Hi, schools that own our building blocks keep asking for a robot to go with them, and I'd like you to design it. It's a tracked building-block robot: it runs on tracks, has a touchscreen controller to program it on, and has two arms with claws. Children from about ten build it without tools, take it apart again and reuse the pieces. Plan for 20,000 a year. It has to join the blocks they already have: 10 mm pitch, 9.8 mm square, 6.1 mm round holes with a 7.2 mm counterbore 0.85 mm deep.

Built up, with its leads plugged in and arms hanging, it must stand in a cupboard bay 260 mm wide, 140 deep and 240 high. Keep it under 700 g so a child can lift it in one hand. It drives indoors on level tables and floors, at 0.2 m/s or better. Each claw should hold a 20 g object and stay where it's put. It runs at 7.4 V like the rest of our range, for two hours at an average of 5 W, and charges from the 12 V, 1 A adapters schools have (3.5 x 1.35 mm plug, 8 mm grip). Our sensors and spare motors have 6P6C plugs; leave ports for at least one more motor and six sensors. One press must stop the motors even if the child's program hangs.

Factory cost should stay under 60 dollars, battery included. We're a plastics components maker: our own moulding lines and toolroom, plus printing, milling, turning and sheet metal, and regular suppliers for castings, extrusions, springs, circuit boards, motors and cells.

---

**1. What the tracks have to push**
The mass limit is 700 g and I aim for 620 g, a weight of 6.1 N. The hardest case on a level floor is a turn with all the weight on one track. At a friction of 0.5 that track slips at 3 N, which on a sprocket of 24.3 mm pitch radius is 0.074 N m. I rate each drive at 0.1 N m, with a peak of 0.22. The peak pulls the track with 0.22 / 0.0243 = 9 N.

**2. A wheelbase that suits both grid and links**
A link pitch of 15 mm and ten-tooth sprockets give 150 mm of travel a turn. The loop is twice the wheelbase plus 150 and must be a whole number of links, while both axles must fall on the 10 mm grid. Only multiples of 30 mm do both. At 90 mm the tracks would be 148 mm long, too deep for the bay. I take 60: 18 links and 118 mm. The price is a short footing (see the check).

**3. Two motors standing up as the torso**
Each track has its own motor, so the robot steers by their difference. Lying lengthwise, a motor would end 100 mm ahead of the drive axle, 11 mm beyond the tracks and under the claws. Lying across, two of 75 mm don't fit end to end in the 82 mm between the tracks, and one behind the other they leave only 7 mm for gears. Upright, they use the height that the bay allows and also carry the head.

**4. Reduction from 4,900 to 100 rpm**
- The motor is a bought size 180 can: 8,500 rpm free, 13 mN m stalled.
- One planetary stage with a 10-tooth sun and a 44-tooth ring gives 5.4:1. With a 20:12 bevel pair that is only 9:1. Two stages give 5.4² x 20/12 = 48.6:1.
- Speed: 4,900 / 48.6 = 101 rpm, or 0.25 m/s.
- Torque: at 69% efficiency (an estimate) 0.1 N m needs 0.1 / (48.6 x 0.69) = 3 mN m. The motor has 13 x (1 - 4,900/8,500) = 5.5 at that speed.
- The motor bridge limits the current to 1 A, which sets the peak.
- Planets and bevel pinion are nylon and run on acetal, since unlike plastics wear each other less.

**5. Keeping the bevels in mesh**
An acetal yoke snaps under each motor with two slit pegs and straddles the chassis frame. The bevel gear is 4.95 mm thick and lies in the 5.6 mm slot between frame and yoke leg, so it can't slide out of mesh. The drive axle runs in six plain bores in line: two track beams, a short beam, the frame and both yoke legs. Loads are small enough for dry plastic bores, which saves ball bearings.

**6. One frame instead of four beams**
Pinned beams overlap at their corners, which would put two of the four 10 mm off the plane of the axles. So the chassis is a single ABS frame of 5 by 8 cells. It takes the drive axles, neck beams and outriggers, with lamp discs as trim at the front corners.

**7. Tracks that children can close**
A rubber belt would come in one length and serve one wheelbase. Acetal links build any length from one mould. Each link's eyes, 3 mm with a 2.2 mm mouth, snap over 2.8 mm stubs. Two horns on every link straddle the 9.4 mm sprocket with 0.5 mm each side, so the track can't walk off.

**8. Arms without motors**
Two more geared motors of about 70 g each would bring the robot to 760 g, over the limit, and cost more. So the arms are set by hand and held by friction.
- Two three-hole beams carry each wrist as a parallelogram, 20 mm from pivot to pivot. The claw stays level, and its load acts on a 20 mm lever only.
- Arm and object, about 0.37 N, ask for 0.37 x 20 x sin 60° = 6 N mm with the arm fully forward.
- Each slit pin presses two legs on its bore with about 8 N: 2 x 8 x 0.2 x 3.06 = 10 N mm. Four pins give 40.
- Two eight-tooth pinions on pivots 10 mm apart make the fingers of a claw turn by equal angles in opposite directions.

**9. A head to read from above**
The controller leans back 53.13° on two bent beams, so its screen faces a child at the table. That is the angle of a 3-4-5 triangle, which keeps the beams on the grid. Three ganged sockets give twelve ports: four for motors on top, four on each side. The charging well is 9.4 mm wide for the adapter's 8 mm grip.

The pack has two 1,500 mAh pouch cells: 7.4 x 1.5 = 11.1 Wh, or 2.2 hours at 5 W. The button clears a latch that keeps the motor bridges awake, so stopping needs no program.

**What the moulds ask**
At 20,000 sets there are 720,000 links and 900,000 pins a year, so every plastic piece of our own is injection moulded.
- Beams, frame, sprockets, cubes, shells and motor cases: ABS. Beams have pockets 3 mm deep on two faces, against sink marks and weight. Slides form their side holes.
- Bent beam: the slides of a plain mould pull only square to each other, so the slanted leg's three side holes are drilled and counterbored in a jig.
- Pins, links, yokes, claw pinions and bevel gears: acetal, for snap and wear.
- Axles: nylon with 30% glass, square with rounded corners. They turn in a round bore and lock in a square one. Two ribs, 0.1 mm tight, grip the hole.
- Light guide round the button: polycarbonate.
- Repeats save tools: one L beam serves as finger, wrist and outrigger, and one planet serves both stages.
- Bought: can motors, encoder magnets, sockets and plugs, display, processor module, speakers, microphone, cells with protection board, battery contacts, button switch, screws. The main and encoder boards are FR4.

**From motor nose to claw tip**
1. Factory, motor: seat the can in the gear housing, then add encoder board, socket and magnet. With the nose up, drop the gears into the open ring one by one. Slide the case over, add the cap and two screws.
2. Factory, controller: load the front shell, plug in the speaker and microphone leads from behind, and close the rear shell with four screws. Bond in the display. Weld the battery shut and click it in.
3. Child: push a stub axle into each motor, then add yoke, bevel pinion and uprights.
4. Pin spine and neck beams between the motors, and the frame below.
5. Hold each bevel gear in its slot, push the drive axle through, add the outriggers and close the tracks.
6. Pin on the head, then the arms. Plug in one flat six-core lead per motor. It runs down behind the head and carries winding, encoder supply and signals.

The pack charges in place. To change it, the head must be unpinned.

**Check against the brief**
- Joins existing blocks: met. Beams are 9.8 mm square on 10 mm, with 6.1 mm holes counterbored 7.2 by 0.85. The drilled counterbores are 0.7 deep at the wall, with a cone below. They still take their half of a pin's 1.6 mm collar, as neighbouring beams lie 0.2 mm apart: 0.7 + 0.1 = 0.8.
- Bay: met. 200 mm wide as built and about 227 with the claws fully open; 118 deep, about 125 with the leads; 205 high.
- Mass: 620 g by estimate, so met on paper; to be weighed.
- Speed: met, 0.25 m/s.
- 7.4 V and two hours: met on paper with new cells, 2.2 hours at 5 W; to be tested. A tenth of capacity lost to age makes it a miss, so the pack needs larger cells.
- 20 g in a claw: to be tested. With a friction of 0.3 each finger must press with 0.33 N at 44 mm, about 15 N mm at its pivot. The claw pin's legs are held at both ends of their slit, which makes them about four times as stiff as an arm pin's: some 30 N each, or 2 x 30 x 0.2 x 3.06 = 37 N mm. Kept bent, acetal loses about half its force in time. That leaves 18, so the legs must be worked out with creep. This is the holding force I trust least.
- Arms stay put: met on paper, 40 N mm against 6, or about 20 after creep; friction and wear of the pins to be tested.
- Ports: met, two spare for motors and eight for sensors.
- Adapter: met. The socket is 3.5 x 1.35, and charging takes 0.8 x 8.4 = 6.7 W of the 12, plus the charger's losses.
- Stop: the circuit does it without the program; to be tested.
- No tools: met in layout. Axle fits need an estimated 40 to 60 N, to be tried with ten-year-olds. Taking apart must be tried too: pins and yokes have 45° barbs to pull out by hand, yokes at about 60 N.
- 20,000 a year: not shown. Moulding suits it, but cavities, machine hours and jig time for 120,000 drilled holes must be worked out.
- Cost: not costed, so 60 dollars isn't shown; every piece must be priced before release. Two motors only, dry bores and shared moulds serve it.

Weak spots that stay open: the centre of mass is an estimated 100 mm high and only 20 mm ahead of the drive axle. The robot therefore rears at 9.81 x 20/100 = 2 m/s², or on a climb of about 11°. The controller ramps speed over 0.3 s, under 1 m/s², and ramps are out of bounds. The stop button bypasses that control, so a stop in reverse could tip the robot: its braking must be calculated, and weight moved forward if it exceeds 2 m/s². Track tension can't be adjusted, as it follows from link count and axle distance; the slack from hinge wear has yet to be calculated.

design.py (build123d, millimetres) builds the pieces and their assembly, and ends with product, the parts list, where each made piece names the folder of its shop programs. Its other words: bodies: what moves as one, the first standing still; joins: how the copies of a body hold; joints: a tree, each at 0 in the pose drawn; stops: copies that meet at the end of a range; loops: pins that close a linkage; couples: gears, screws, belts and cables; rolls: how it runs on the floor; cables: drawn only; order: each copy with the way it comes from, and how far; show: about six seconds of the product at work; along: threaded on before the wire is fixed; yearly: how many are made in a year; spec: the ratings, loads, sizes and flows of such a product; drives: what moves each axis; tools: tool points with their payload. Part 1 of 3:

FILE: design.py
"""Tracked building-block robot: touchscreen controller, two geared motors, link tracks, two hand-set claws."""

import functools
from collections import defaultdict
from math import acos, atan2, cos, degrees, hypot, pi, radians, sin, tan

from build123d import *


# Beams
GRID = 10
BEAM = 9.8
BORE = 6.1
CBORE_D, CBORE_DEEP = 7.2, 0.85
DRILLED_DEEP, DRILL_POINT = 0.7, 118  # a drilled counterbore still takes the whole collar of a pin
POCKET_L, POCKET_W, POCKET_DEEP, POCKET_RING = 3.2, 6.6, 3, 4.5
ELBOW_R = 2.5
END_R = 4.3  # a little under the full round, which leaves too thin a wall beside the end hole
BEND = 53.13  # the bent beam follows a 3-4-5 triangle
FRAME_CELLS = (5, 8)  # across and along
DRAFT = 0.6
SLOPE = tan(radians(DRAFT))

# Pins and axles
PIN_D, PIN_CORE = 6.12, 4  # the root only centres the pin
PIN_SWELL = 0.15  # each slit leg stands out so far and presses on the bore with 8 N, which brakes the arms
COLLAR_D, COLLAR_L = 7, 1.6
BARB_OUT, BARB_L, BARB_LAND, TIP_D = 0.35, 0.8, 0.05, 5.6
SLIT_W, SLIT_L = 2, 6.5
AXLE_FLATS, AXLE_D, AXLE_TIGHT = 5, 5.9, 0.01
AXLE_PLAY = 0.05  # comes off a shank's flats, so that only its corners and ribs grip
GRIP_RIB_D, AXLE_GRIP = 0.6, 0.1  # two ribs along each square shank, and their interference in its hole
FLUTE_W, FLUTE_DEEP = 1.6, 1.3
AXLE_HEAD_L = 0.85
LEAD_IN = 0.4
CLAW_PIN_CORE, CLAW_COLLAR_L = 2.8, 1.5
CLAW_SLIT_W, CLAW_SLIT_L, CLAW_SWELL_Z = 1.6, 12, -3.5
STUB_COLLAR_Z = 14  # from the lower end of the stub axle
BUSH_D, BUSH_L = 9, 4.8

# Track
LINK_PITCH, LINK_W, LINK_L = 15, 47.5, 13.8
PLATE_Z, PLATE_T, TREAD_Z = 2.2, 1.5, 5  # heights over the line of the hinges
RIB_W, RIB_PITCH, RING_D = 1.3, 5.6, 9.4
BARREL_D, BARREL_L, STUB_D = 4, 10, 2.8
CHEEK_R, CHEEK_T, EYE_D, EYE_MOUTH = 3, 2, 3, 2.2
HORN_L, HORN_T, HORN_Z, HORN_LEAD = 5.2, 1.6, -4, 2  # guide horns, one each side of the sprocket
BARREL_SLOT_W, BARREL_SLOT_L = 6.2, 1.3
HINGE_PLAY, LINK_FOLD, LINK_BACK = 0.2, 90, 12
SPROCKET_TEETH, SPROCKET_W, SPROCKET_TIP_R, SPROCKET_LEAD = 10, 9.4, 24.9, 0.8
SPROCKET_RIM_R, SPROCKET_WEB, SPROCKET_GRIP, SPOKES = 20.6, 1.8, 5.8, 5
SPROCKET_R = LINK_PITCH / 2 / sin(pi / SPROCKET_TEETH)
WHEELBASE, TRACK_X = 60, 65
TRACK_PHASE = 12  # the foremost hinge stands so many degrees above the idler's axle

# Kit gears
KIT_MODULE, PRESSURE_ANGLE = 1.25, 25
BEVEL_GEAR_TEETH, BEVEL_PINION_TEETH, BEVEL_FACE, BEVEL_BACKLASH = 20, 12, 3, 0.25
CLAW_TEETH, CLAW_TIP_R, CLAW_ROOT_R, CLAW_BACKLASH = 8, 6.1, 3.7, 0.4
CLAW_FLANGE_R, CLAW_TOOTH_W = 4.9, 4.6
YOKE_LEG = 4.4
PEG_L, PEG_SLIT_L, PEG_BARB, PEG_BOSS_D = 10.8, 8.5, 0.3, 8.4  # the yoke goes on with 30 N and comes off with 60

# Trim
CUBE_BODY, CUBE_PAD, CUBE_W, CUBE_SPIGOT, CUBE_SPIGOT_L = 15.5, 14.5, 19.8, 13, 2
CUBE_TAB_W, CUBE_BEVEL = 12.2, 0.5
CUBE_PLAY, CUBE_GRIP, CUBE_GRIP_L, CUBE_RELIEF = 0.1, 0.08, 2.8, 7.6  # the bore has play on its beam, and four ribs grip
CUBE_MOUTH = BEAM + 1.5 * LEAD_IN
LAMP_D, LAMP_RIM_D, LAMP_DISH_D, LAMP_T, LAMP_H = 19.6, 16.4, 13.4, 1.6, 5

# Motor: z runs up from its nose
MOTOR_W, MOTOR_DEEP, MOTOR_L = 29.8, 38, 75
PANEL_W, PANEL_STEP, PANEL_RAMP = 15.4, 0.7, 10.5
SEAM_Z, SEAM_DROP = 51, 6
MOTOR_WALL, MOTOR_PAD = 1.8, 4
CASE_HOLES, CAP_HOLES = (15,), (55, 65)
HUB_D, HUB_L, HUB_SHOULDER, RUN_PLAY = 9, 9, 11, 0.2
MODULE, SUN_TEETH, PLANET_TEETH, PLANETS, BACKLASH = 0.5, 10, 17, 3, 0.1
RING_TEETH = SUN_TEETH + 2 * PLANET_TEETH
ORBIT_R = MODULE * (SUN_TEETH + PLANET_TEETH) / 2
STAGE_RATIO = 1 + RING_TEETH / SUN_TEETH
PLANET_W, PLANET_PIN, CARRIER_D, CARRIER_T, END_PLAY = 2.7, 3, 18.6, 1.4, 0.2
TOOTH_LEAD = 0.3  # chamfer on the ends of the teeth and at the bores
RING_Z, RING_OUTER_D, ROOF_T, CRADLE_H = 19.5, 26, 1.6, 6
STAGE_PITCH = PLANET_W + CARRIER_T + 3 * END_PLAY
RING_H = STAGE_PITCH + PLANET_W + 3 * END_PLAY
CAN_D, CAN_FLATS, CAN_L, CAN_CAP, CAN_BOSS_D, CAN_BOSS_H = 20.1, 15.1, 32, 5, 6.1, 1.5  # size 180 can
SHAFT_D, SHAFT_L, SHAFT_REAR, TERMINAL_X = 2, 9, 6, 6.6
CAN_Z = RING_Z + RING_H + ROOF_T
SUN_Z = RING_Z + STAGE_PITCH + 2 * END_PLAY
SHAFT_FLAT, SUN_GRIP = 1.5, 0.01  # the flat carries the torque, so the sun is only snug on its shaft
ENCODER_Z = CAN_Z + CAN_L
ENCODER_W, ENCODER_FRONT, ENCODER_BACK, ENCODER_T = 19, -15.9, 10, 1.2
MAGNET_D, MAGNET_T, MAGNET_GAP = 8, 2.5, 0.6
MOTOR_JACK_Y = -10.4
ENCODER_CHAMFER, BOSS_HOLE, TERMINAL_HOLE = 3, CAN_BOSS_D + 0.2, 2.5
ENCODER_KEY_W, ENCODER_KEY_Y = 3, -13.9
ENCODER_POSTS = [(x, y) for x in (-8, 8) for y in (-4, -12.2)]
SHELF_W, SHELF_FRONT, SHELF_BACK, SHELF_T = 17, -15.6, -9.6, 2
CAP_SCREW_ZS, CAP_LEG_W, CAP_SPIGOT_L, FIT = (41, 47), 5.6, 3, 0.1

# Screws for plastics, 2.2
SCREW_D, SCREW_PILOT, SCREW_CLEAR, SCREW_HEAD_D, SCREW_HEAD_H = 2.2, 1.75, 2.5, 4.2, 1.8
SINK_D, MOTOR_SCREW_L, SHELL_SCREW_L = 4.4, 8, 13

JACK_PITCH, JACK_H, JACK_DEEP, PORTS = 12, 11.5, 12.5, 4
MOUTH_W, MOUTH_H, MOUTH_DEEP, MOUTH_FLOOR = 9.9, 6.85, 10, 1.2
PLUG_W, PLUG_H, PLUG_L = 9.65, 6.6, 15
PORT_BLOCK_W = PORTS * JACK_PITCH + 0.6
PORT_PLAY = 0.5  # round a socket in its window
PORT_PEG_D, PORT_PEG_L, PORT_PEG_DEPTH, PORT_PEG_HOLE = 2.3, 2.6, 5.2, 2.4  # one peg under each port takes the force of its plug

# Controller: x across, y along the screen, z out of the screen
HEAD_W, HEAD_L, HEAD_DEEP, HEAD_WALL = 86.4, 92, 41, 2
CROWN_X, CROWN_R, FLANK_Z, HEAD_BLEND = 26, 24, 13.8, 1
END_FLAT, END_CORNER = (16, 17.5), (42, 8.2)  # corners of the top and bottom faces
COVER_X, COVER_EDGE_X, COVER_L, COVER_H, COVER_EDGE_Z, COVER_WALL = 44.9, 27.4, 76, 30, 19.9, 1.8
COVER_BLEND = 1
COVER_FLANGE, COVER_FLANGE_Z = 2, 17.68  # the shells close on the flanges
PIN_ROW_Y = 30
SCREEN, SCREEN_Y, SCREEN_R, LENS_T = 40.5, 6.2, 3, 1
PANEL, PANEL_T = 34, 2.6
BUTTON_Y, BUTTON, BUTTON_RIM, BUTTON_TRAVEL = -24, 8.9, 11.6, 0.25
BUTTON_FLOAT = 0.4  # under the rim, so that no tolerance keeps the switch pressed
CHARGE_Z, CHARGE_D, CHARGE_HOLE, CHARGE_DEEP = -2, 9.4, 6.4, 4.4  # the well takes the 8 mm grip of a DC plug 3.5 x 1.35, whose 9.5 mm barrel then enters the socket by 8.3
TONGUE_W, TONGUE_TIP_W, TONGUE_H = 43, 32, 11.5
SPEAKER_X, SOUND_Z, SOUND_PITCH, SOUND_D = 17.6, 8.6, 3, 1.1
SOUND_HOLES = [s * SPEAKER_X + k * SOUND_PITCH for s in (-1, 1) for k in range(-2, 3)]
SPEAKER_W, SPEAKER_H, SPEAKER_T, SPEAKER_Z = 15, 11, 3, 7.2
MIC_X, MIC_Z = -37, 5
BOOT_D, BOOT_L, BOOT_SQUEEZE, BOOT_STRETCH, BOOT_RIB = 5.4, 2.5, 0.15, 0.06, 1.2
BOARD_Z, BOARD_T = 4.5, 1.6
HEAD_SCREWS = [(x, y) for x in (-20, 20) for y in (-20, 26)]  # under the battery
MODULE_Y, MODULE_W, MODULE_L, MODULE_STAND = 6, 33, 36, 5
MODULE_PINS, MODULE_PITCH = 8, 2.54  # two pin headers
MODULE_ROWS = 11 * MODULE_PITCH
DC_FRONT = CHARGE_DEEP - HEAD_L / 2 + 0.1  # face of the barrel socket
DC_TAB_HOLE = 1.9
LEAD_W, LEAD_DEEP, LEAD_H, LEAD_PITCH, LEAD_OUT = 4.25, 4.2, 3.4, 1.25, 1.3  # two-pole wire socket
LEAD_GRIP = 0.04  # interference of its plug
LEAD_SOCKETS = {"left speaker": (-SPEAKER_X, -34, 0), "right speaker": (SPEAKER_X, -34, 0), "microphone": (-14, 30.3, -90)}  # mouth and turn, on the back of the board
FLEX_Y = -13  # the display's socket on the processor module
PORT_TOP_Y, PORT_SIDE_X = HEAD_L / 2 - 0.3, COVER_X - 0.2

# Battery, in the controller's coordinates
LID_W, LID_BOTTOM, LID_TOP, LID_T = 47, -40.5, 33.2, 1.5
TUB_W, TUB_BOTTOM, TUB_TOP, TUB_SLOPE, TUB_FLOOR_Z, TUB_WALL = 45.2, -25.3, 31.8, 2.1, -0.6, 1.1
LUG_X, LUG_W, LUG_REACH = 12, 6, 1.6
LATCH_W, LATCH_PAD_W, LATCH_PAD_Y, LATCH_T, LATCH_DEEP = 20, 16.4, 40.3, 1.1, 10
LEDGE_Y, LEDGE_Z, LEDGE_T, LATCH_BITE, FINGER_Y = 36.45, -18.4, 1.3, 0.75, 41.5
LID_PLAY = 0.2  # behind latch and lugs; the spring pins take it up
LATCH_CATCH_Z = LEDGE_Z + LEDGE_T + LID_PLAY
CELL_T, CELL_W, CELL_L, CELL_X, CELL_Y = 8, 34, 51.5, -3.9, 2.4  # pouch cell 803450
CONTACT_X, CONTACT_Y, CONTACT_PITCH = 17, 3, 3
GUARD_W, GUARD_L, GUARD_T, GUARD_PITCH, GUARD_RIB = 6.6, 36, 0.8, 10, 1.25  # the protection board and the ribs that hold it
LID_DIMPLE = (12.4, -8.8)

# The build: heights count from the axles
AXLE_Z = SPROCKET_R * cos(radians(TRACK_PHASE / 2)) + TREAD_Z
DRIVE_Y, IDLER_Y = WHEELBASE / 2, -WHEELBASE / 2
MOTOR_X, MOTOR_Z = 20, 25
NECK_X, NECK_Y, SPINE_Z = 10, -10, 90
FRONT_Y = NECK_Y - GRID
UPRIGHT_X, BRACKET_X, SHOULDER_Z = 40, 50, 100
ARM_X, ARM_YS, WRIST_X, WRIST_Y, WRIST_Z = 60, (10, 30), 70, -10, 80
SHOULDER_RANGE = [-60, 25]
OUTER_FINGER = {-1: 34, 1: 40}  # degrees open, left and right
FINGER_SHUT, FINGER_WIDE = 16.3, 71.3
FINGER_OFFSET = 20.5  # half a tooth of the claw pinions, less their backlash

LOW = (Align.CENTER, Align.CENTER, Align.MIN)
HIGH = (Align.CENTER, Align.CENTER, Align.MAX)


def polar(r, angle):
    return r * cos(radians(angle)), r * sin(radians(angle))


def turned(*profile):
    """A solid of revolution about z through the points (r, z)."""
    with BuildPart() as body:
        with BuildSketch(Plane.XZ):
            Polygon(*profile, align=None)
        revolve(axis=Axis.Z)
    return body.part


def tapered(x0, x1, y0, y1, root, tip, draft=DRAFT):
    """A block that narrows by its draft from z = root to z = tip."""
    with BuildPart() as block:
        with BuildSketch(Plane.XY.offset(root)):
            with Locations(((x0 + x1) / 2, (y0 + y1) / 2)):
                Rectangle(abs(x1 - x0), abs(y1 - y0))
        extrude(amount=tip - root, taper=draft)
    return block.part


def slab(x0, x1, y0, y1, z0, z1):
    """A box between its six faces."""
    with BuildPart() as block:
        with Locations(((x0 + x1) / 2, (y0 + y1) / 2, (z0 + z1) / 2)):
            Box(abs(x1 - x0), abs(y1 - y0), abs(z1 - z0))
    return block.part


def post(d, root, tip, draft=1):
    """A round post that narrows by its draft from z = root to z = tip."""
    return turned((0, root), (d / 2, root), (d / 2 - abs(tip - root) * tan(radians(draft)), tip), (0, tip))


# ---------------------------------------------------------------- beams


def square_section():
    """The square hole with round corners that locks an axle."""
    with BuildSketch() as section:
        Circle((AXLE_D - AXLE_TIGHT) / 2)
        Rectangle(AXLE_FLATS, AXLE_FLATS, mode=Mode.INTERSECT)
    return section.sketch


@functools.cache
def pin_hole(square=False):
    """The hole through one cell along z, with a counterbore at each end."""
    with BuildPart() as hole:
        with BuildSketch():
            add(square_section()) if square else Circle(BORE / 2)
        extrude(amount=GRID / 2, both=True)
        with Locations((0, 0, BEAM / 2 - CBORE_DEEP)):
            Cylinder(CBORE_D / 2, 1, align=LOW)
        mirror(about=Plane.XY)
    return hole.part


@functools.cache
def end_hole():
    """The square hole from the end of a beam, on +z, to the middle of its last cell."""
    with BuildPart() as hole:
        with BuildSketch():
            add(square_section())
        extrude(amount=GRID / 2)
    return hole.part


@functools.cache
def pockets():
    """The two waisted pockets that core a beam out between two cells along x."""
    with BuildPart() as cores:
        with BuildSketch(Plane.XY.offset(BEAM / 2)):
            Rectangle(POCKET_L, POCKET_W)
            with GridLocations(GRID, 0, 2, 1):
                Circle(POCKET_RING, mode=Mode.SUBTRACT)
        extrude(amount=-POCKET_DEEP)
        mirror(about=Plane.XY)
    return cores.part


def straight_beam(cells):
    """Along x about its middle, pockets on the z faces, ends rounded about y."""
    span = (cells - 1) * GRID
    with BuildPart() as beam:
        with BuildSketch(Plane.XZ):
            RectangleRounded(span + BEAM, BEAM, END_R)
        extrude(amount=BEAM / 2, both=True)
        for turn in (0, 90):
            with GridLocations(GRID, 0, cells, 1):
                add(pin_hole(), rotation=(turn, 0, 0), mode=Mode.SUBTRACT)
        with GridLocations(GRID, 0, cells - 1, 1):
            add(pockets(), mode=Mode.SUBTRACT)
        with Locations(*[Pos(s * span / 2, 0) * Rot(0, s * 90, 0) for s in (-1, 1)]):
            add(end_hole(), mode=Mode.SUBTRACT)
    return beam.part


def make_beam_3():
    return straight_beam(3)


def make_beam_7():
    return straight_beam(7)


def make_beam_11():
    return straight_beam(11)


FRAME_W, FRAME_L = ((cells - 1) * GRID for cells in FRAME_CELLS)


def frame_cells():
    """The cells of the frame between its corners, with x along their member and y out of the frame."""
    members = zip(range(0, 360, 90), 2 * FRAME_CELLS, 2 * (FRAME_L, FRAME_W))
    return [[Rot(0, 0, turn) * Pos((k - (cells - 1) / 2) * GRID, span / 2) for k in range(1, cells - 1)] for turn, cells, span in members]


FRAME_CORNERS = [Pos(sx * FRAME_W / 2, sy * FRAME_L / 2) for sy in (-1, 1) for sx in (-1, 1)]


def lamp_socket():
    """A blind square hole in a corner cell, open to -y."""
    with BuildPart() as socket:
        add(axle_hole(-GRID, BEAM / 2), rotation=(90, 0, 0))
        split(bisect_by=Plane.XZ.offset(-BEAM / 2))
    return socket.part


def frame_window(more=0.0):
    """The opening in the frame, or what lies so much more round it. It narrows upward."""
    x, y = ((span - BEAM * (1 - SLOPE)) / 2 + more for span in (FRAME_W, FRAME_L))
    return tapered(-x, x, -y, y, -BEAM / 2, BEAM / 2)


@functools.cache
def inner_counterbores():  # they run out to the frame's underside, where the core draws them
    r, flare = CBORE_D / 2, 0.1
    with BuildPart() as channel:
        with BuildSketch(Plane.XZ):
            Circle(r)
            Polygon((-r, 0), (-r - flare, -BEAM / 2), (r + flare, -BEAM / 2), (r, 0), align=None)
        extrude(amount=GRID / 2)
    with BuildPart() as channels:
        with Locations(*[cell for member in frame_cells() for cell in member]):
            add(channel.part)
        add(frame_window(CBORE_DEEP), mode=Mode.INTERSECT)
    return channels.part


def frame_side_hole():
    """Through one cell along z, with its counterbore on +z."""
    floor = BEAM / 2 - CBORE_DEEP
    return turned((0, -GRID / 2), (BORE / 2, -GRID / 2), (BORE / 2, floor), (CBORE_D / 2, floor), (CBORE_D / 2, GRID / 2), (0, GRID / 2))


def frame_pocket():
    """Beside one cell, on its +y face."""
    with BuildPart() as pocket:
        with Locations((GRID / 2, 0)):
            add(pockets(), rotation=(90, 0, 0))
        split(bisect_by=Plane.XZ, keep=Keep.BOTTOM)
    return pocket.part


def make_frame():
    """Four beams in one, about its middle. The two corners at -y have square sockets for the lamps."""
    with BuildPart() as frame:
        with BuildSketch():
            RectangleRounded(FRAME_W + BEAM, FRAME_L + BEAM, ELBOW_R / 2)
        extrude(amount=BEAM / 2, both=True)
        add([frame_window(), inner_counterbores()], mode=Mode.SUBTRACT)
        for member in frame_cells():
            with Locations(*member):
                add(pin_hole(), mode=Mode.SUBTRACT)
                add(frame_side_hole(), rotation=(-90, 0, 0), mode=Mode.SUBTRACT)
            with Locations(*member[:-1]):
                add(frame_pocket(), mode=Mode.SUBTRACT)
        with Locations(*FRAME_CORNERS[2:]):
            add(pin_hole(), mode=Mode.SUBTRACT)
        with Locations(*FRAME_CORNERS[:2]):
            add(lamp_socket(), mode=Mode.SUBTRACT)
    return frame.part


L_LEGS = ((0, 5), (90, 3))  # direction and cells of each leg, counted from the corner
BENT_LEGS = ((0, 6), (180 - BEND, 4))


def drilled_hole():
    """The hole through one cell along z; the floors of its counterbores have the cone of the drill."""
    shoulder = BEAM / 2 - DRILLED_DEEP
    half = [(0, BEAM / 2), (CBORE_D / 2, BEAM / 2), (CBORE_D / 2, shoulder), (BORE / 2, shoulder - (CBORE_D - BORE) / 2 / tan(radians(DRILL_POINT / 2)))]
    return turned(*half, *[(r, -z) for r, z in reversed(half)])


def leg_cells(legs):
    """Each cell but the corner, with x along its leg."""
    return [Rot(0, 0, way) * Pos(k * GRID, 0) for way, cells in legs for k in range(1, cells)]


def angled_blank(legs):
    """Two legs in the XY plane with the corner cell on the origin."""
    spread = legs[1][0]
    heel = polar(BEAM / 2 / sin(radians(spread / 2)), 180 + spread / 2)
    with BuildPart() as blank:
        with BuildSketch() as outline:
            for way, count in legs:
                with Locations(Rot(0, 0, way) * Pos((count - 1) * GRID / 2, 0)):
                    SlotCenterToCenter((count - 1) * GRID, BEAM)
            Polygon((0, 0), polar(BEAM / 2, spread + 90), heel, polar(BEAM / 2, -90), align=None)
            fillet(outline.vertices().sort_by_distance(heel)[0], ELBOW_R)
        extrude(amount=BEAM / 2, both=True, taper=DRAFT)
    return blank.part


def angled_beam(legs, keyed, drilled=True):
    """keyed: square holes at the first leg's tip and behind the corner. Not yet drilled, it is the beam as moulded."""
    cells, tip = leg_cells(legs), legs[0][1] - 2
    with BuildPart() as beam:
        add(angled_blank(legs))
        with Locations(Pos(), *[cell for k, cell in enumerate(cells) if not (keyed and k == tip)]):
            add(pin_hole(), mode=Mode.SUBTRACT)
        for leg in legs:  # slides draw only square to each other, so the side holes of a slanted leg are drilled
            with Locations(*[cell * Rot(90, 0, 0) for cell in leg_cells([leg])]):
                if leg[0] % 90 == 0:
                    add(pin_hole(), mode=Mode.SUBTRACT)
                elif drilled:
                    add(drilled_hole(), mode=Mode.SUBTRACT)
        with Locations(*[cell * Pos(-GRID / 2, 0) for cell in cells]):
            add(pockets(), mode=Mode.SUBTRACT)
        if keyed:
            with Locations(cells[tip]):
                add(pin_hole(square=True), mode=Mode.SUBTRACT)
            add(end_hole(), rotation=(0, -90, 0), mode=Mode.SUBTRACT)
    return beam.part


def make_l_beam():
    return angled_beam(L_LEGS, keyed=True)


def make_bent_beam():
    return angled_beam(BENT_LEGS, keyed=False)


# ---------------------------------------------------------------- pins, axles, bushes


def crescent(*sections):
    """The +x half of a slit pin, lofted through rounds (z, diameter, how far it stands out)."""
    with BuildPart() as half:
        for z, d, out in sections:
            with BuildSketch(Plane.XY.offset(z)):
                with Locations((out, 0)):
                    Circle(d / 2)
        loft(ruled=True)
        split(bisect_by=Plane.YZ.offset(SLIT_W / 4))
    return half.part


def slit(middle, length, width=SLIT_W):
    """Through a pin along y."""
    with BuildPart() as cut:
        with BuildSketch(Plane.XZ):
            with Locations((0, middle)):
                SlotOverall(length, width, rotation=90)
        extrude(amount=GRID / 2, both=True)
    return cut.part


def snap_legs(length):
    """One end of a pin, from z = 0 up. The barbs rise at 45 degrees, so that a hand can pull the pin out again."""
    tip = length - 0.05
    catch, root = tip - BARB_L, max(tip - SLIT_L + SLIT_W, 1)
    crest = catch + BARB_OUT - PIN_SWELL
    with BuildPart() as legs:
        add(crescent((root, PIN_D, 0), (catch - 1, PIN_D, PIN_SWELL), (catch, PIN_D, PIN_SWELL), (crest, PIN_D, BARB_OUT), (crest + BARB_LAND, PIN_D, BARB_OUT), (tip, TIP_D, PIN_SWELL)))
        mirror(about=Plane.YZ)
        Cylinder(PIN_D / 2, root, align=LOW)
    return legs.part


def connector_pin(up, down):
    """Along z with its collar on the origin. The slit of a short end runs on through the collar."""
    with BuildPart() as pin:
        add(snap_legs(up))
        add(snap_legs(down), rotation=(180, 0, 0))
        Cylinder(COLLAR_D / 2, COLLAR_L)
        add([post(PIN_CORE, end, 0, DRAFT) for end in (up, -down)], mode=Mode.SUBTRACT)
        add([slit(end, 2 * SLIT_L) for end in (up, -down)], mode=Mode.SUBTRACT)
    return pin.part


def make_pin_15():
    return connector_pin(GRID, GRID / 2)


def make_pin_20():
    return connector_pin(GRID, GRID)


def make_pin_30():
    return connector_pin(2 * GRID, GRID)


def square_shank(start, end, fluted=True):
    """Axle stock along z, with a lead-in at each end and a rib on each x flat."""
    r, flats, rib = AXLE_D / 2, AXLE_FLATS - AXLE_PLAY, (AXLE_FLATS + AXLE_GRIP - GRIP_RIB_D) / 2
    with BuildPart() as shank:
        add(turned((0, start), (r - 2 * LEAD_IN, start), (r, start + 2 * LEAD_IN), (r, end - 2 * LEAD_IN), (r - 2 * LEAD_IN, end), (0, end)))
        with BuildSketch(Plane.XY.offset(start)):
            Rectangle(flats, flats)
            with GridLocations(2 * rib, 0, 2, 1):
                Circle(GRIP_RIB_D / 2)
        extrude(amount=end - start, mode=Mode.INTERSECT)
        if fluted:
            with BuildSketch(Plane.XY.offset(start)):
                with GridLocations(0, flats, 1, 2):
                    SlotOverall(2 * FLUTE_DEEP, FLUTE_W, rotation=90)
            extrude(amount=end - start, mode=Mode.SUBTRACT)
    return shank.part


def headed_axle(length):
    """Its head, at z = 0, lies in a beam's counterbore."""
    with BuildPart() as axle:
        add(square_shank(-GRID, length - 0.1))
        split(bisect_by=Plane.XY)
        Cylinder(COLLAR_D / 2, AXLE_HEAD_L, align=LOW)
    return axle.part


def make_axle_80():
    return headed_axle(8 * GRID)


def make_axle_40():
    return headed_axle(4 * GRID)


def make_axle_20():
    """Its collar is shut in between the motor's nose and the yoke."""
    with BuildPart() as axle:
        add(square_shank(0, 2 * GRID))
        with Locations((0, 0, STUB_COLLAR_Z)):
            Cylinder(COLLAR_D / 2, AXLE_HEAD_L, align=LOW)
    return axle.part


def make_claw_pin():
    """Square at both ends for finger and pinion; between them it is round, and its slit sides press on the wrist beam's bore."""
    seat, rise = BEAM / 2 - CBORE_DEEP, CLAW_SWELL_Z + 2
    with BuildPart() as pin:
        add(crescent((-seat - 2 * LEAD_IN, AXLE_FLATS - 0.2, 0), (-seat, PIN_D, PIN_SWELL), (CLAW_SWELL_Z + 0.5, PIN_D, PIN_SWELL), (rise, PIN_D, 0)))
        mirror(about=Plane.YZ)
        add(square_shank(-1.5 * GRID + 0.1, 1.5 * GRID, fluted=False), rotation=(0, 0, 90))
        add(turned((0, rise), (PIN_D / 2, rise), (PIN_D / 2, seat), (COLLAR_D / 2, seat), (COLLAR_D / 2, seat + CLAW_COLLAR_L), (0, seat + CLAW_COLLAR_L)))
        add([post(CLAW_PIN_CORE, s * 1.5 * GRID, 0, DRAFT) for s in (-1, 1)], mode=Mode.SUBTRACT)
        add(slit(CLAW_SWELL_Z, CLAW_SLIT_L, CLAW_SLIT_W), mode=Mode.SUBTRACT)
    return pin.part


def axle_hole(start, end):
    """A square hole along z with a lead-in at each mouth."""
    r = AXLE_FLATS / 2 - 0.2
    with BuildPart() as hole:
        with BuildSketch(Plane.XY.offset(start)):
            add(square_section())
        extrude(amount=end - start)
        add(turned((0, start), (r + 1.5 * LEAD_IN, start), (r, start + 1.5 * LEAD_IN), (r, end - 1.5 * LEAD_IN), (r + 1.5 * LEAD_IN, end), (0, end)))
    return hole.part


def make_bush():
    with BuildPart() as bush:
        Cylinder(BUSH_D / 2, BUSH_L)
        chamfer(bush.edges().filter_by(GeomType.CIRCLE), LEAD_IN)
        add(axle_hole(-BUSH_L / 2, BUSH_L / 2), mode=Mode.SUBTRACT)
    return bush.part


# ---------------------------------------------------------------- gears


def half_tooth(r, teeth, module, backlash):
    """Half the angle of an involute tooth at the radius r, in degrees."""
    pressure = radians(PRESSURE_ANGLE)
    pitch_r = module * teeth / 2
    roll = acos(min(pitch_r * cos(pressure) / r, 1))
    return degrees((pi * module - backlash) / 4 / pitch_r + tan(pressure) - pressure - tan(roll) + roll)


def toothed_outline(teeth, flank):
    """Teeth round z, the first on +x. flank: (radius, half angle) at the root, and at three points of the involute."""
    with BuildSketch() as outline:
        with BuildLine():
            for k in range(teeth):
                middle, step = 360 * k / teeth, 360 / teeth
                rise, fall = ([polar(r, middle + s * half) for r, half in flank] for s in (-1, 1))
                for side in (rise, fall):
                    Line(side[0], side[1])
                    ThreePointArc(*side[1:])
                Line(rise[-1], fall[-1])
                Line(fall[0], polar(flank[0][0], middle + step - flank[0][1]))
        make_face()
    return outline.sketch


def involute_flank(teeth, module, backlash, root_r, tip_r):
    start = max(module * teeth / 2 * cos(radians(PRESSURE_ANGLE)), root_r + 0.25 * module)
    points = [(r, half_tooth(r, teeth, module, backlash)) for r in (start, (start + tip_r) / 2, tip_r)]
    return [(root_r, max(points[0][1], half_tooth(root_r, teeth, module, backlash))), *points]


def spur_outline(teeth, module=MODULE, backlash=BACKLASH, root_r=None, tip_r=None):
    pitch_r = module * teeth / 2
    return toothed_outline(teeth, involute_flank(teeth, module, backlash, root_r or pitch_r - 1.2 * module, tip_r or pitch_r + 0.95 * module))


def bevel_teeth(teeth, mate, back):
    """A straight bevel wheel with its apex on the origin and its flat back at z = back."""
    cone = atan2(teeth, mate)
    pitch_r, pitch_z = KIT_MODULE * teeth / 2, KIT_MODULE * mate / 2
    back_r, inner = pitch_r / cos(cone), 1 - BEVEL_FACE / hypot(pitch_r, pitch_z)
    on_back_cone = lambda up: (pitch_r + up * cos(cone), pitch_z - up * sin(cone))
    flank = involute_flank(teeth / cos(cone), KIT_MODULE, BEVEL_BACKLASH, back_r - 1.2 * KIT_MODULE, back_r + 0.95 * KIT_MODULE)
    slopes = [(on_back_cone(r - back_r), half / cos(cone)) for r, half in flank]
    (tip_r, tip_z), (root_r, root_z) = slopes[-1][0], slopes[0][0]
    with BuildPart() as wheel:
        for z in (inner * tip_z - 0.5, back):
            with BuildSketch(Plane.XY.offset(z)):
                add(toothed_outline(teeth, [(z * r / height, half) for (r, height), half in slopes]))
        loft(ruled=True)
        add(turned((0, inner * tip_z), (tip_r, inner * tip_z), (tip_r, back), (0, back)), mode=Mode.INTERSECT)
    return wheel.part, inner * tip_z, inner * root_r


BEVEL_GEAR_BACK, BEVEL_PINION_BACK, BEVEL_BOSS = 9.2, 14, 0.9  # from the apex


def make_bevel_gear():
    teeth, front, root_r = bevel_teeth(BEVEL_GEAR_TEETH, BEVEL_PINION_TEETH, BEVEL_GEAR_BACK)
    dish = BEVEL_GEAR_BACK - 1.2
    with BuildPart() as gear:
        add(teeth)
        add(turned((BUSH_D / 2, front), (root_r + 1.4, front), (root_r - 1, dish), (BUSH_D / 2, dish)), mode=Mode.SUBTRACT)
        add(post(2 * root_r, BEVEL_GEAR_BACK, BEVEL_GEAR_BACK + BEVEL_BOSS))
        add(axle_hole(front, BEVEL_GEAR_BACK + BEVEL_BOSS), mode=Mode.SUBTRACT)
    return gear.part


def make_bevel_pinion():
    teeth, front, _ = bevel_teeth(BEVEL_PINION_TEETH, BEVEL_GEAR_TEETH, BEVEL_PINION_BACK)
    with BuildPart() as pinion:
        add(teeth)
        split(bisect_by=Plane.XY.offset(GRID))
        add(post(BUSH_D, BEVEL_PINION_BACK, BEVEL_PINION_BACK + BEVEL_BOSS))
        add(axle_hole(GRID, BEVEL_PINION_BACK + BEVEL_BOSS), mode=Mode.SUBTRACT)
    return pinion.part


def make_claw_pinion():
    """Full teeth round its waist only, so that it clears the beams beside it."""
    with BuildPart() as pinion:
        with BuildSketch():
            add(spur_outline(CLAW_TEETH, KIT_MODULE, CLAW_BACKLASH, CLAW_ROOT_R, CLAW_TIP_R))
        extrude(amount=BEAM / 2, both=True)
        for s in (-1, 1):
            waist, end = s * CLAW_TOOTH_W / 2, s * BEAM / 2
            add(turned((CLAW_FLANGE_R, waist), (GRID, waist), (GRID, end), (CLAW_FLANGE_R - 0.1, end)), mode=Mode.SUBTRACT)
        add(axle_hole(-BEAM / 2, BEAM / 2), mode=Mode.SUBTRACT)
    return pinion.part


YOKE_BASE = MOTOR_Z - GRID + 0.1
YOKE_SEAT_Z = GRID + STUB_COLLAR_Z - 0.3  # under the stub axle's collar


def yoke_peg():
    """Stands on z = 0. Its barbs have a nose of 25 degrees and rise at 45, so that a hand puts the yoke on and pulls it off again."""
    catch = HUB_L + 0.1
    crest = catch + PEG_BARB
    with BuildPart() as peg:
        add(crescent((catch, PIN_D, 0), (crest, PIN_D, PEG_BARB), (crest + BARB_LAND, PIN_D, PEG_BARB), (PEG_L, TIP_D - 0.2, 0)))
        mirror(about=Plane.YZ)
        add(turned((0, -0.3), (PIN_D / 2, -0.3), (PIN_D / 2, catch), (0, catch)))
        add(post(PIN_CORE, PEG_L, 0, DRAFT), mode=Mode.SUBTRACT)
        add(peg_slit(), mode=Mode.SUBTRACT)
    return peg.part


def peg_slit():
    return tapered(-SLIT_W / 2, SLIT_W / 2, -CBORE_D / 2, CBORE_D / 2, PEG_L, PEG_L - PEG_SLIT_L)


YOKE_PEGS = [Pos(s * GRID, 0, MOTOR_Z) * Rot(0, 0, 90) for s in (-1, 1)]


def yoke_pockets():
    """They core the yoke out from behind."""
    with BuildPart() as cores:
        with BuildSketch(Plane.XZ.offset(-BEAM / 2)):
            with Locations(*[(s * (GRID - 1), MOTOR_Z - GRID / 2) for s in (-1, 1)]):
                Rectangle(GRID - 1.4, BEAM - 3.2)
            with Locations(*[(s * (MOTOR_W - YOKE_LEG) / 2, GRID) for s in (-1, 1)]):
                Rectangle(YOKE_LEG - 2.6, GRID - 0.4)
        extrude(amount=BEAM - MOTOR_WALL, taper=DRAFT)
    return cores.part


def make_yoke():
    """Pinned under a motor; its legs carry the drive axle, which runs along x through the origin."""
    top, inner = MOTOR_Z - 0.1, MOTOR_W / 2 - YOKE_LEG
    with BuildPart() as yoke:
        with BuildSketch(Plane.XZ):
            with Locations((0, top)):
                Rectangle(MOTOR_W, top + GRID, align=(Align.CENTER, Align.MAX))
            with Locations((0, YOKE_BASE)):
                Rectangle(2 * inner, 3 * GRID, align=(Align.CENTER, Align.MAX), mode=Mode.SUBTRACT)
        extrude(amount=BEAM / 2, both=True, taper=DRAFT)
        with BuildSketch(Plane.YZ):
            with Locations((0, MOTOR_Z)):
                SlotCenterToCenter(2 * MOTOR_Z, BEAM, rotation=90)
        extrude(amount=MOTOR_W, both=True, mode=Mode.INTERSECT)
        add(yoke_pockets(), mode=Mode.SUBTRACT)
        with Locations(*YOKE_PEGS):
            add(yoke_peg())
        with Locations((0, 0, YOKE_SEAT_Z)):
            Cylinder(CBORE_D / 2 + 0.1, GRID / 2, align=LOW, mode=Mode.SUBTRACT)
        mouth = [(BORE / 2, MOTOR_W / 2 - 0.6), (BORE / 2 + 0.6, MOTOR_W / 2), (0, MOTOR_W / 2)]
        add(turned(*mouth, *[(r, -x) for r, x in reversed(mouth)]), rotation=(0, 90, 0), mode=Mode.SUBTRACT)
        Cylinder(BORE / 2, 3 * MOTOR_Z, mode=Mode.SUBTRACT)
    return yoke.part


# ---------------------------------------------------------------- track

CHEEK_X = BARREL_L / 2 + HINGE_PLAY


def link_plate():
    """The link's plate from above, notched for the hinge of each neighbour."""
    with BuildSketch() as plate:
        Rectangle(LINK_W, LINK_L)
        with Locations((0, -LINK_PITCH / 2)):
            Rectangle(2 * CHEEK_X, BARREL_D + 7 * HINGE_PLAY, mode=Mode.SUBTRACT)
        with Locations(*[(s * (CHEEK_X + CHEEK_T / 2), LINK_PITCH / 2) for s in (-1, 1)]):
            Rectangle(CHEEK_T + 2 * HINGE_PLAY, 2 * (CHEEK_R + HINGE_PLAY), mode=Mode.SUBTRACT)
    return plate.sketch


def link_eye():
    """The eye in a link's cheeks, seen along x, open toward the sprocket."""
    with BuildSketch() as eye:
        with Locations((-LINK_PITCH / 2, 0)):
            Circle(EYE_D / 2)
            Polygon((-EYE_MOUTH / 2, 0), (-EYE_MOUTH / 2, -1.4), (-EYE_D / 2 - 0.2, -CHEEK_R), (EYE_D / 2 + 0.2, -CHEEK_R), (EYE_MOUTH / 2, -1.4), (EYE_MOUTH / 2, 0), align=None)
    return eye.sketch


def guide_horn():
    """Hangs under the plate on +x. It reaches 6 down the sprocket's side, and its tip leads the teeth in."""
    knee, lean = HORN_Z + HORN_LEAD, (PLATE_Z - HORN_Z) * SLOPE
    with BuildPart() as horn:
        with BuildSketch(Plane.XZ):
            Polygon((CHEEK_X, PLATE_Z), (CHEEK_X + lean, knee), (CHEEK_X + HORN_T / 2 - lean, HORN_Z), (CHEEK_X + HORN_T - lean, HORN_Z), (CHEEK_X + HORN_T, PLATE_Z), align=None)
        extrude(amount=HORN_L / 2, both=True)
        add(tapered(0, 2 * GRID, -HORN_L / 2, HORN_L / 2, PLATE_Z, HORN_Z, 8), mode=Mode.INTERSECT)
    return horn.part


def barrel_slot():
    """Cores the barrel out from the tread."""
    rib = RIB_PITCH + RIB_W / 2
    return tapered(-BARREL_SLOT_W / 2, BARREL_SLOT_W / 2, rib, rib + BARREL_SLOT_L, PLATE_Z + PLATE_T, 0)


def make_track_link():
    """Hinges along x at z = 0: the barrel and its stubs at +y, the cheeks that snap over the next link's stubs at -y."""
    hinge, top, r = LINK_PITCH / 2, PLATE_Z + PLATE_T, BARREL_D / 2
    with BuildPart() as link:
        with BuildSketch(Plane.XY.offset(PLATE_Z)):
            add(link_plate())
        extrude(amount=PLATE_T)
        with BuildSketch(Plane.XY.offset(top)):
            with GridLocations(0, RIB_PITCH, 1, 3):
                Rectangle(LINK_W, RIB_W)
            with GridLocations(2 * (CHEEK_X + CHEEK_T / 2), 0, 2, 1):
                Rectangle(CHEEK_T, 2 * RIB_PITCH)
            with GridLocations(2 * GRID, 0, 2, 1):
                Circle(RING_D / 2)
            add(link_plate(), mode=Mode.INTERSECT)
        extrude(amount=TREAD_Z - top)
        with BuildSketch(Plane.XZ):  # the ribs run out at their ends
            for s in (-1, 1):
                Polygon((s * LINK_W / 2, top), (s * LINK_W / 2, TREAD_Z), (s * (LINK_W / 2 - 2), TREAD_Z), align=None)
        extrude(amount=LINK_L, both=True, mode=Mode.SUBTRACT)
        with Locations((0, 0, top)), GridLocations(2 * GRID, 0, 2, 1):
            Cylinder(BORE / 2, GRID, mode=Mode.SUBTRACT)
            with Locations((0, 0, TREAD_Z - top - CBORE_DEEP)):
                Cylinder(CBORE_D / 2, 1, align=LOW, mode=Mode.SUBTRACT)
        with BuildSketch(Plane.YZ):
            with Locations((hinge, 0)):
                Circle(r)
            Polygon((hinge - r, 0), (hinge + r, 0), (hinge + r - 0.2, PLATE_Z), (hinge + 1, top), (hinge - r - 0.2, top), align=None)
        extrude(amount=BARREL_L / 2, both=True)
        add(barrel_slot(), mode=Mode.SUBTRACT)
        with PolarLocations(0, 2):
            add(guide_horn())
        with Locations((0, hinge, 0)):
            Cylinder(STUB_D / 2, 2 * (CHEEK_X + CHEEK_T), rotation=(0, 90, 0))
        for s in (-1, 1):
            with BuildSketch(Plane.YZ.offset(s * (CHEEK_X + CHEEK_T / 2))):
                with Locations((-hinge, 0)):
                    Circle(CHEEK_R)
                Polygon((-hinge, 0), (CHEEK_R - hinge, 0), (CHEEK_R + 0.8 - hinge, top), (0.8 - hinge, top), (-hinge, CHEEK_R), align=None)
                add(link_eye(), mode=Mode.SUBTRACT)
            extrude(amount=CHEEK_T / 2, both=True)
    return link.part


def sprocket_outline(shrink):
    """Seats for the links' barrels, the first on +x; shrink is the draft at the side faces."""
    seat_r, tip_r, step = BARREL_D / 2 + 0.1 + shrink, SPROCKET_TIP_R - shrink, 360 / SPROCKET_TEETH
    tip_half = degrees((3.6 + shrink) / tip_r)
    with BuildSketch() as outline:
        with BuildLine():
            for k in range(SPROCKET_TEETH):
                centre = Vector(polar(SPROCKET_R, k * step))
                before, floor, after = (centre + Vector(polar(seat_r, k * step + turn)) for turn in (235, 180, 125))
                Line(polar(tip_r, k * step - tip_half), before)
                ThreePointArc(before, floor, after)
                Line(after, polar(tip_r, k * step + tip_half))
                ThreePointArc(polar(tip_r, k * step + tip_half), polar(tip_r, (k + 0.5) * step), polar(tip_r, (k + 1) * step - tip_half))
        make_face()
    return outline.sketch


def make_sprocket():
    half, step = SPROCKET_W / 2, 360 / SPROCKET_TEETH
    with BuildPart() as sprocket:
        for z, shrink in ((0, 0), (half, half * SLOPE)):
            with BuildSketch(Plane.XY.offset(z)):
                add(sprocket_outline(shrink))
        loft(ruled=True)
        add(turned((SPROCKET_TIP_R - SPROCKET_LEAD, half), (SPROCKET_TIP_R + SPROCKET_LEAD, half - 2 * SPROCKET_LEAD), (SPROCKET_TIP_R + SPROCKET_LEAD, half)), mode=Mode.SUBTRACT)
        add(post(BUSH_D + 0.6, 0, BEAM / 2))
        with BuildSketch(Plane.XY.offset(half)):
            Circle(SPROCKET_RIM_R)
            with PolarLocations(SPROCKET_RIM_R, SPROCKET_TEETH, start_angle=step / 2):
                Rectangle(5.2, 5.6)
            Circle(BUSH_D / 2 + 0.4, mode=Mode.SUBTRACT)
            with PolarLocations(SPROCKET_R / 2, SPOKES):
                Rectangle(SPROCKET_R, 1.4, mode=Mode.SUBTRACT)
        extrude(amount=SPROCKET_WEB / 2 - half, taper=1, mode=Mode.SUBTRACT)
        with PolarLocations(1.35 * GRID, SPOKES, start_angle=180 / SPOKES):
            Cylinder(CBORE_D / 2, SPROCKET_W, mode=Mode.SUBTRACT)
        add(post(BORE + 0.2, BEAM / 2, SPROCKET_GRIP / 2), mode=Mode.SUBTRACT)
        mirror(about=Plane.XY)
        add(axle_hole(-SPROCKET_GRIP / 2, SPROCKET_GRIP / 2), mode=Mode.SUBTRACT)
    return sprocket.part


# ---------------------------------------------------------------- trim

CUBE_PAD_Z = (2 * GRID - CUBE_PAD) / 2


def cube_sleeve(height):
    """Threads on a beam. Its spigot, on z = 0, drops between the four tabs of the one below."""
    body, pad_top, top = CUBE_BODY / 2, height - CUBE_PAD_Z, height + CUBE_SPIGOT_L
    shoulder = max(pad_top, height - 1.5) if height > GRID else pad_top
    bore, lead = BEAM + CUBE_PLAY, CUBE_MOUTH / 2
    mouth = bore / 2 + 0.05 + (top - CUBE_GRIP_L) * SLOPE
    with BuildPart() as cube:
        Box(CUBE_SPIGOT, CUBE_SPIGOT, CUBE_SPIGOT_L, align=LOW)
        add(slab(-body, body, -body, body, CUBE_SPIGOT_L, shoulder))
        for turn in range(0, 360, 90):
            with BuildSketch(Plane.XZ.rotated((0, 0, turn)).offset(body)):
                with Locations((0, height / 2)):
                    RectangleRounded(CUBE_PAD, pad_top - CUBE_PAD_Z, 0.8)
            extrude(amount=CUBE_W / 2 - body, taper=4)
            outward = Plane.XZ.rotated((0, 0, turn)).z_dir
            chamfer(cube.faces().sort_by(Axis((0, 0, 0), outward))[-1].edges(), CUBE_BEVEL)
            with Locations(Rot(0, 0, turn)):
                add(tapered(-CUBE_TAB_W / 2, CUBE_TAB_W / 2, CUBE_SPIGOT / 2 + 0.1, body, shoulder, top))
        with BuildSketch():
            Rectangle(bore, bore)
            with GridLocations(BEAM - CUBE_GRIP + GRIP_RIB_D, (BEAM + CBORE_D) / 2, 2, 2):  # the ribs run beside the beam's holes
                Circle(GRIP_RIB_D / 2, mode=Mode.SUBTRACT)
        extrude(amount=top, mode=Mode.SUBTRACT)
        add(tapered(-lead, lead, -lead, lead, 0, CUBE_SPIGOT_L, 30), mode=Mode.SUBTRACT)
        add(tapered(-mouth, mouth, -mouth, mouth, top, CUBE_GRIP_L), mode=Mode.SUBTRACT)
        for turn in (0, 90):  # cored out
            with Locations(Rot(0, 0, turn)):
                add(tapered(-CUBE_RELIEF / 2, CUBE_RELIEF / 2, 0.2 - CUBE_SPIGOT / 2, CUBE_SPIGOT / 2 - 0.2, shoulder, CUBE_GRIP_L + 0.4), mode=Mode.SUBTRACT)
    return cube.part


def make_cube():
    return cube_sleeve(2 * GRID)


def make_half_cube():
    return cube_sleeve(GRID)


def make_lamp():
    """A dished disc on a square stub, which points to -z."""
    with BuildPart() as lamp:
        add(square_shank(0.2 - BEAM, LAMP_T))
        add(turned((0, 0), (CBORE_D / 2 + 0.4, 0), (LAMP_D / 2, 0.1), (LAMP_D / 2, LAMP_T - 0.4), (LAMP_D / 2 - 0.4, LAMP_T), (LAMP_RIM_D / 2 + 0.1, LAMP_T), (LAMP_RIM_D / 2, LAMP_H),
                   (LAMP_DISH_D / 2, LAMP_H), (LAMP_DISH_D / 2 - 0.1, LAMP_T), (0, LAMP_T)))
        fillet(lamp.edges().group_by(Axis.Z)[-1], 0.4)
    return lamp.part


# ---------------------------------------------------------------- motor

ROOM_SLOPE = tan(radians(0.52))


def motor_section(inset=0.0):
    """Flat sides, and a front and back that rise toward the middle."""
    side, flat, deep = MOTOR_W / 2 - inset, PANEL_W / 2 - 0.25 * inset, MOTOR_DEEP / 2 - inset
    corner = MOTOR_W / 2 - 0.63 * inset
    quarter = [(side, corner), (flat, deep - PANEL_STEP), (flat, deep)] if not inset else [(side, corner), (flat - 1.6, deep)]
    half = quarter + [(-x, y) for x, y in reversed(quarter)]
    with BuildSketch() as section:
        Polygon(*half, *[(-x, -y) for x, y in half], align=None)
    return section.sketch


def case_inset(z):
    """The wall of the case at height z: it thins toward the seam by its draft."""
    return MOTOR_WALL - (z - MOTOR_WALL) * ROOM_SLOPE


def ramp_planes(inset=0.0):
    foot = MOTOR_W / 2 + PANEL_STEP
    return [Plane((0, s * foot, 0), z_dir=(0, s * PANEL_RAMP, foot - MOTOR_DEEP / 2)).offset(-inset) for s in (-1, 1)]


@functools.cache
def motor_body():
    """The motor's outside, case and cap together."""
    with BuildPart() as body:
        with BuildSketch():
            add(motor_section())
        extrude(amount=MOTOR_L)
        with BuildSketch(Plane.XZ):  # the raised panel flares out to the corners of the nose
            Polygon((PANEL_STEP - MOTOR_W / 2, 0), (MOTOR_W / 2 - PANEL_STEP, 0), (PANEL_W / 2, PANEL_RAMP), (-PANEL_W / 2, PANEL_RAMP), align=None)
        extrude(amount=MOTOR_DEEP / 2, both=True)
        for plane in ramp_planes():
            split(bisect_by=plane, keep=Keep.BOTTOM)
    return body.part


def below_seam():
    with BuildPart() as room:
        with BuildSketch(Plane.XZ):
            gable = [(MOTOR_W, -GRID), (MOTOR_W, SEAM_Z - SEAM_DROP), (MOTOR_W / 2, SEAM_Z - SEAM_DROP), (PANEL_W / 2, SEAM_Z)]
            Polygon(*gable, *[(-x, z) for x, z in reversed(gable)], align=None)
        extrude(amount=MOTOR_DEEP, both=True)
    return room.part


def side_pads(root, tip):
    """The thick corners that the side pins snap behind."""
    face = MOTOR_W / 2 - MOTOR_PAD
    return [tapered(sx * face, sx * MOTOR_W, sy * (GRID - 4.6), sy * MOTOR_DEEP, root, tip) for sx in (-1, 1) for sy in (-1, 1)]


def side_holes(heights):
    """Each with z pointing into the motor from the grid plane."""
    return [Location(Plane((sx * 1.5 * GRID, sy * GRID, z), z_dir=(-sx, 0, 0))) for sx in (-1, 1) for sy in (-1, 1) for z in heights]


def short_hole():
    """Takes the short end of a red pin."""
    return turned((0, 0), (CBORE_D / 2, 0), (CBORE_D / 2, CBORE_DEEP + 0.1), (BORE / 2, CBORE_DEEP + 0.1), (BORE / 2, GRID / 2), (0, GRID / 2))


CAP_SCREWS = [Location(Plane((0, MOTOR_DEEP / 2, z), z_dir=(0, 1, 0))) for z in CAP_SCREW_ZS]


@functools.cache
def case_room():
    """The inside of the case, less its pads and the hub's bearing."""
    with BuildPart() as room:
        for z in (MOTOR_WALL, SEAM_Z):
            with BuildSketch(Plane.XY.offset(z)):
                add(motor_section(case_inset(z)))
        loft(ruled=True)
        for plane in ramp_planes(MOTOR_WALL):
            split(bisect_by=plane, keep=Keep.BOTTOM)
        add(side_pads(0, RING_Z), mode=Mode.SUBTRACT)
        add(post(HUB_SHOULDER + 1.6, 0, HUB_L), mode=Mode.SUBTRACT)
        with Locations((-GRID, 0), (GRID, 0)):
            add(post(PEG_BOSS_D, 0, HUB_L), mode=Mode.SUBTRACT)
    return room.part


def make_motor_case():
    with BuildPart() as case:
        add(motor_body())
        add(below_seam(), mode=Mode.INTERSECT)
        add(case_room(), mode=Mode.SUBTRACT)
        add(post(HUB_D + RUN_PLAY, HUB_L, 0), mode=Mode.SUBTRACT)
        with Locations((-GRID, 0), (GRID, 0)):
            add(turned((0, 0), (BORE / 2 + LEAD_IN, 0), (BORE / 2 + 0.07, 2 * LEAD_IN), (BORE / 2 - 0.01, HUB_L), (0, HUB_L)), mode=Mode.SUBTRACT)
        with Locations(*side_holes(CASE_HOLES)):
            add(short_hole(), mode=Mode.SUBTRACT)
        with Locations(*CAP_SCREWS):
            CounterSinkHole(SCREW_CLEAR / 2, SINK_D / 2, MOTOR_WALL, 90)
    return case.part


CEILING_Z = MOTOR_L - MOTOR_WALL


def cap_room():
    """The inside of the cap, less its pads."""
    rim = SEAM_Z - SEAM_DROP
    with BuildPart() as room:
        for z, inset in ((rim, MOTOR_WALL - 0.25), (CEILING_Z, MOTOR_WALL)):
            with BuildSketch(Plane.XY.offset(z)):
                add(motor_section(inset))
        loft(ruled=True)
        add(side_pads(CEILING_Z, rim), mode=Mode.SUBTRACT)
    return room.part

def make_motor_cap():
    back, foot = MOTOR_DEEP / 2 - case_inset(CEILING_Z) - 0.02, SEAM_Z - SEAM_DROP - CAP_SPIGOT_L
    with BuildPart() as spigots:  # the pads run on into the corners of the case
        with BuildSketch(Plane.XY.offset(SEAM_Z)):
            add(motor_section(case_inset(SEAM_Z) + FIT))
        extrude(amount=foot - SEAM_Z, taper=DRAFT)
        add(Compound(side_pads(CEILING_Z, foot)), mode=Mode.INTERSECT)
    with BuildPart() as cap:
        add(motor_body())
        add([below_seam(), cap_room()], mode=Mode.SUBTRACT)
        add(spigots.part)
        add(tapered(-CAP_LEG_W / 2, CAP_LEG_W / 2, ENCODER_BACK + 0.3, back, CEILING_Z, CAN_Z, 0.52))  # takes the screws and holds the gear housing down
        with Locations(*ENCODER_POSTS):
            add(post(2.4, CEILING_Z, ENCODER_Z + ENCODER_T))
        with Locations((0, MOTOR_JACK_Y, MOTOR_L)):
            Box(JACK_PITCH + 2 * PORT_PLAY, JACK_H + 2 * PORT_PLAY, MOTOR_WALL, align=HIGH, mode=Mode.SUBTRACT)
        with Locations(*side_holes(CAP_HOLES)):
            add(short_hole(), mode=Mode.SUBTRACT)
        with Locations(*CAP_SCREWS):
            Cylinder(SCREW_PILOT / 2, MOTOR_DEEP / 2, mode=Mode.SUBTRACT)
    return cap.part


def can_section(more=0.0):
    with BuildSketch() as section:
        Circle(CAN_D / 2 + more)
        Rectangle(2 * CAN_D, CAN_FLATS + 2 * more, mode=Mode.INTERSECT)
    return section.sketch


def make_gear_housing():
    """Ring gear of both stages, under a plate that is keyed in the case and cradles the can motor; a shelf carries the socket's end of the encoder board, and its key clocks it."""
    roof, pitch_r = RING_Z + RING_H, MODULE * RING_TEETH / 2
    with BuildPart() as housing:
        add(post(RING_OUTER_D, roof, RING_Z))
        add([tapered(sx * (MOTOR_W / 2 - MOTOR_PAD + 0.3), sx * (MOTOR_W / 2 - MOTOR_WALL), sy * GRID / 2, sy * (GRID + 1), roof, RING_Z) for sx in (-1, 1) for sy in (-1, 1)])  # feet on the case's pads
        with BuildSketch(Plane.XY.offset(RING_Z)):
            add(spur_outline(RING_TEETH, backlash=-BACKLASH, root_r=pitch_r - 0.85 * MODULE, tip_r=pitch_r + 1.15 * MODULE))
        extrude(amount=RING_H, mode=Mode.SUBTRACT)
        add(turned((0, RING_Z), (pitch_r + MODULE / 2, RING_Z), (pitch_r - MODULE, RING_Z + 1.5 * TOOTH_LEAD), (0, RING_Z + 1.5 * TOOTH_LEAD)), mode=Mode.SUBTRACT)
        with BuildSketch(Plane.XY.offset(roof)):
            add(motor_section(case_inset(roof) + FIT))
            Circle(CAN_BOSS_D / 2 + 0.05, mode=Mode.SUBTRACT)
        extrude(amount=ROOF_T)
        with BuildSketch(Plane.XY.offset(CAN_Z)):
            add(can_section(1.4))
        extrude(amount=CRADLE_H, taper=DRAFT)
        with BuildSketch(Plane.XY.offset(CAN_Z + CRADLE_H)):
            add(can_section(CRADLE_H * SLOPE + FIT / 2))
        extrude(amount=-CRADLE_H, taper=DRAFT, mode=Mode.SUBTRACT)
        add(tapered(-SHELF_W / 2, SHELF_W / 2, SHELF_FRONT, SHELF_FRONT + SHELF_T, CAN_Z, ENCODER_Z))
        add([tapered(s * (SHELF_W / 2 - SHELF_T), s * SHELF_W / 2, SHELF_FRONT, SHELF_BACK, CAN_Z, ENCODER_Z) for s in (-1, 1)])
        add(tapered(-ENCODER_KEY_W / 2, ENCODER_KEY_W / 2, SHELF_FRONT + 0.4, ENCODER_KEY_Y - FIT, ENCODER_Z, ENCODER_Z + ENCODER_T - FIT, 8))
    return housing.part


def carrier_plate():
    """The plate under z = 0, and the planets' pins on it."""
    with BuildPart() as plate:
        Cylinder(CARRIER_D / 2, CARRIER_T, align=HIGH)
        with PolarLocations(ORBIT_R, PLANETS):
            Cylinder(PLANET_PIN / 2, PLANET_W + 2 * END_PLAY, align=LOW)
        chamfer(plate.edges().group_by(Axis.Z)[-1], 0.3)
    return plate.part


def make_output_hub():
    """The second planet carrier; its hub runs in the nose of the case and takes the stub axle."""
    socket = GRID / 2
    with BuildPart() as hub:
        with Locations((0, 0, RING_Z)):
            add(carrier_plate())
        add(post(HUB_SHOULDER + 0.2, RING_Z - CARRIER_T, HUB_L))
        add(post(HUB_D, HUB_L, END_PLAY))
        chamfer(hub.edges().group_by(Axis.Z)[0], 0.3)
        add(post(HUB_SHOULDER - 3.6, RING_Z, HUB_L + 1.6), mode=Mode.SUBTRACT)
        add(post(HUB_D - 4, RING_Z, socket + 1.6), mode=Mode.SUBTRACT)
        with BuildSketch():
            add(square_section())
        extrude(amount=socket, mode=Mode.SUBTRACT)
    return hub.part


def small_gear(teeth, width, top_lead=TOOTH_LEAD):
    """Stands on z = 0, the ends of its teeth chamfered to slide into mesh."""
    r = MODULE * teeth / 2
    with BuildPart() as gear:
        with BuildSketch():
            add(spur_outline(teeth))
        extrude(amount=width)
        add(turned((r - 0.1, 0), (r + MODULE, 0), (r + MODULE, TOOTH_LEAD)), mode=Mode.SUBTRACT)
        if top_lead:
            add(turned((r - 0.1, width), (r + MODULE, width), (r + MODULE, width - top_lead)), mode=Mode.SUBTRACT)
    return gear.part


def led_bore(d, start, end):
    """A bore along z with a lead-in at each mouth."""
    r = d / 2
    return turned((0, start), (r + 0.2, start), (r, start + TOOTH_LEAD), (r, end - TOOTH_LEAD), (r + 0.2, end), (0, end))


def make_carrier():
    """The first planet carrier, with the second stage's sun under it; it turns on the end of the motor shaft."""
    width = PLANET_W + 2 * END_PLAY
    with BuildPart() as carrier:
        add(carrier_plate())
        with Locations((0, 0, -CARRIER_T - width)):
            add(small_gear(SUN_TEETH, width, top_lead=0))
        add(led_bore(SHAFT_D + RUN_PLAY, -GRID, 0), mode=Mode.SUBTRACT)
    return carrier.part


def make_planet():
    with BuildPart() as planet:
        add(small_gear(PLANET_TEETH, PLANET_W))
        add(led_bore(PLANET_PIN + RUN_PLAY, 0, PLANET_W), mode=Mode.SUBTRACT)
    return planet.part


def make_sun():
    """Its bore has the flat of the motor shaft, on +x."""
    with BuildPart() as bore:
        add(led_bore(SHAFT_D - SUN_GRIP, -GRID, PLANET_W))
        split(bisect_by=Plane.YZ.offset(SHAFT_FLAT - SHAFT_D / 2), keep=Keep.BOTTOM)
    with BuildPart() as sun:
        add(small_gear(SUN_TEETH, PLANET_W))
        add(bore.part, mode=Mode.SUBTRACT)
    return sun.part


def make_can_motor():
    """Its front face on z = 0, the can above it."""
    with BuildPart() as can:
        with BuildSketch():
            add(can_section())
        extrude(amount=CAN_L - CAN_CAP)
        fillet(can.edges().group_by(Axis.Z)[0], 0.9)
        with BuildSketch():
            add(can_section(-0.5))
        extrude(amount=CAN_L)
        with Locations((0, 0, CAN_L / 2)):
            Cylinder(CAN_BOSS_D / 2, CAN_L + 2 * CAN_BOSS_H)
        with Locations((-TERMINAL_X, 0, CAN_L), (TERMINAL_X, 0, CAN_L)):
            Box(0.4, 2, 3.4, align=LOW)
        Cylinder(SHAFT_D / 2 + 0.02, 3 * CAN_L, mode=Mode.SUBTRACT)
        with Locations((0, 0, 2)):
            Cylinder(CAN_FLATS / 2 - 1.2, CAN_L - CAN_CAP - 3, align=LOW, mode=Mode.SUBTRACT)
    return can.part
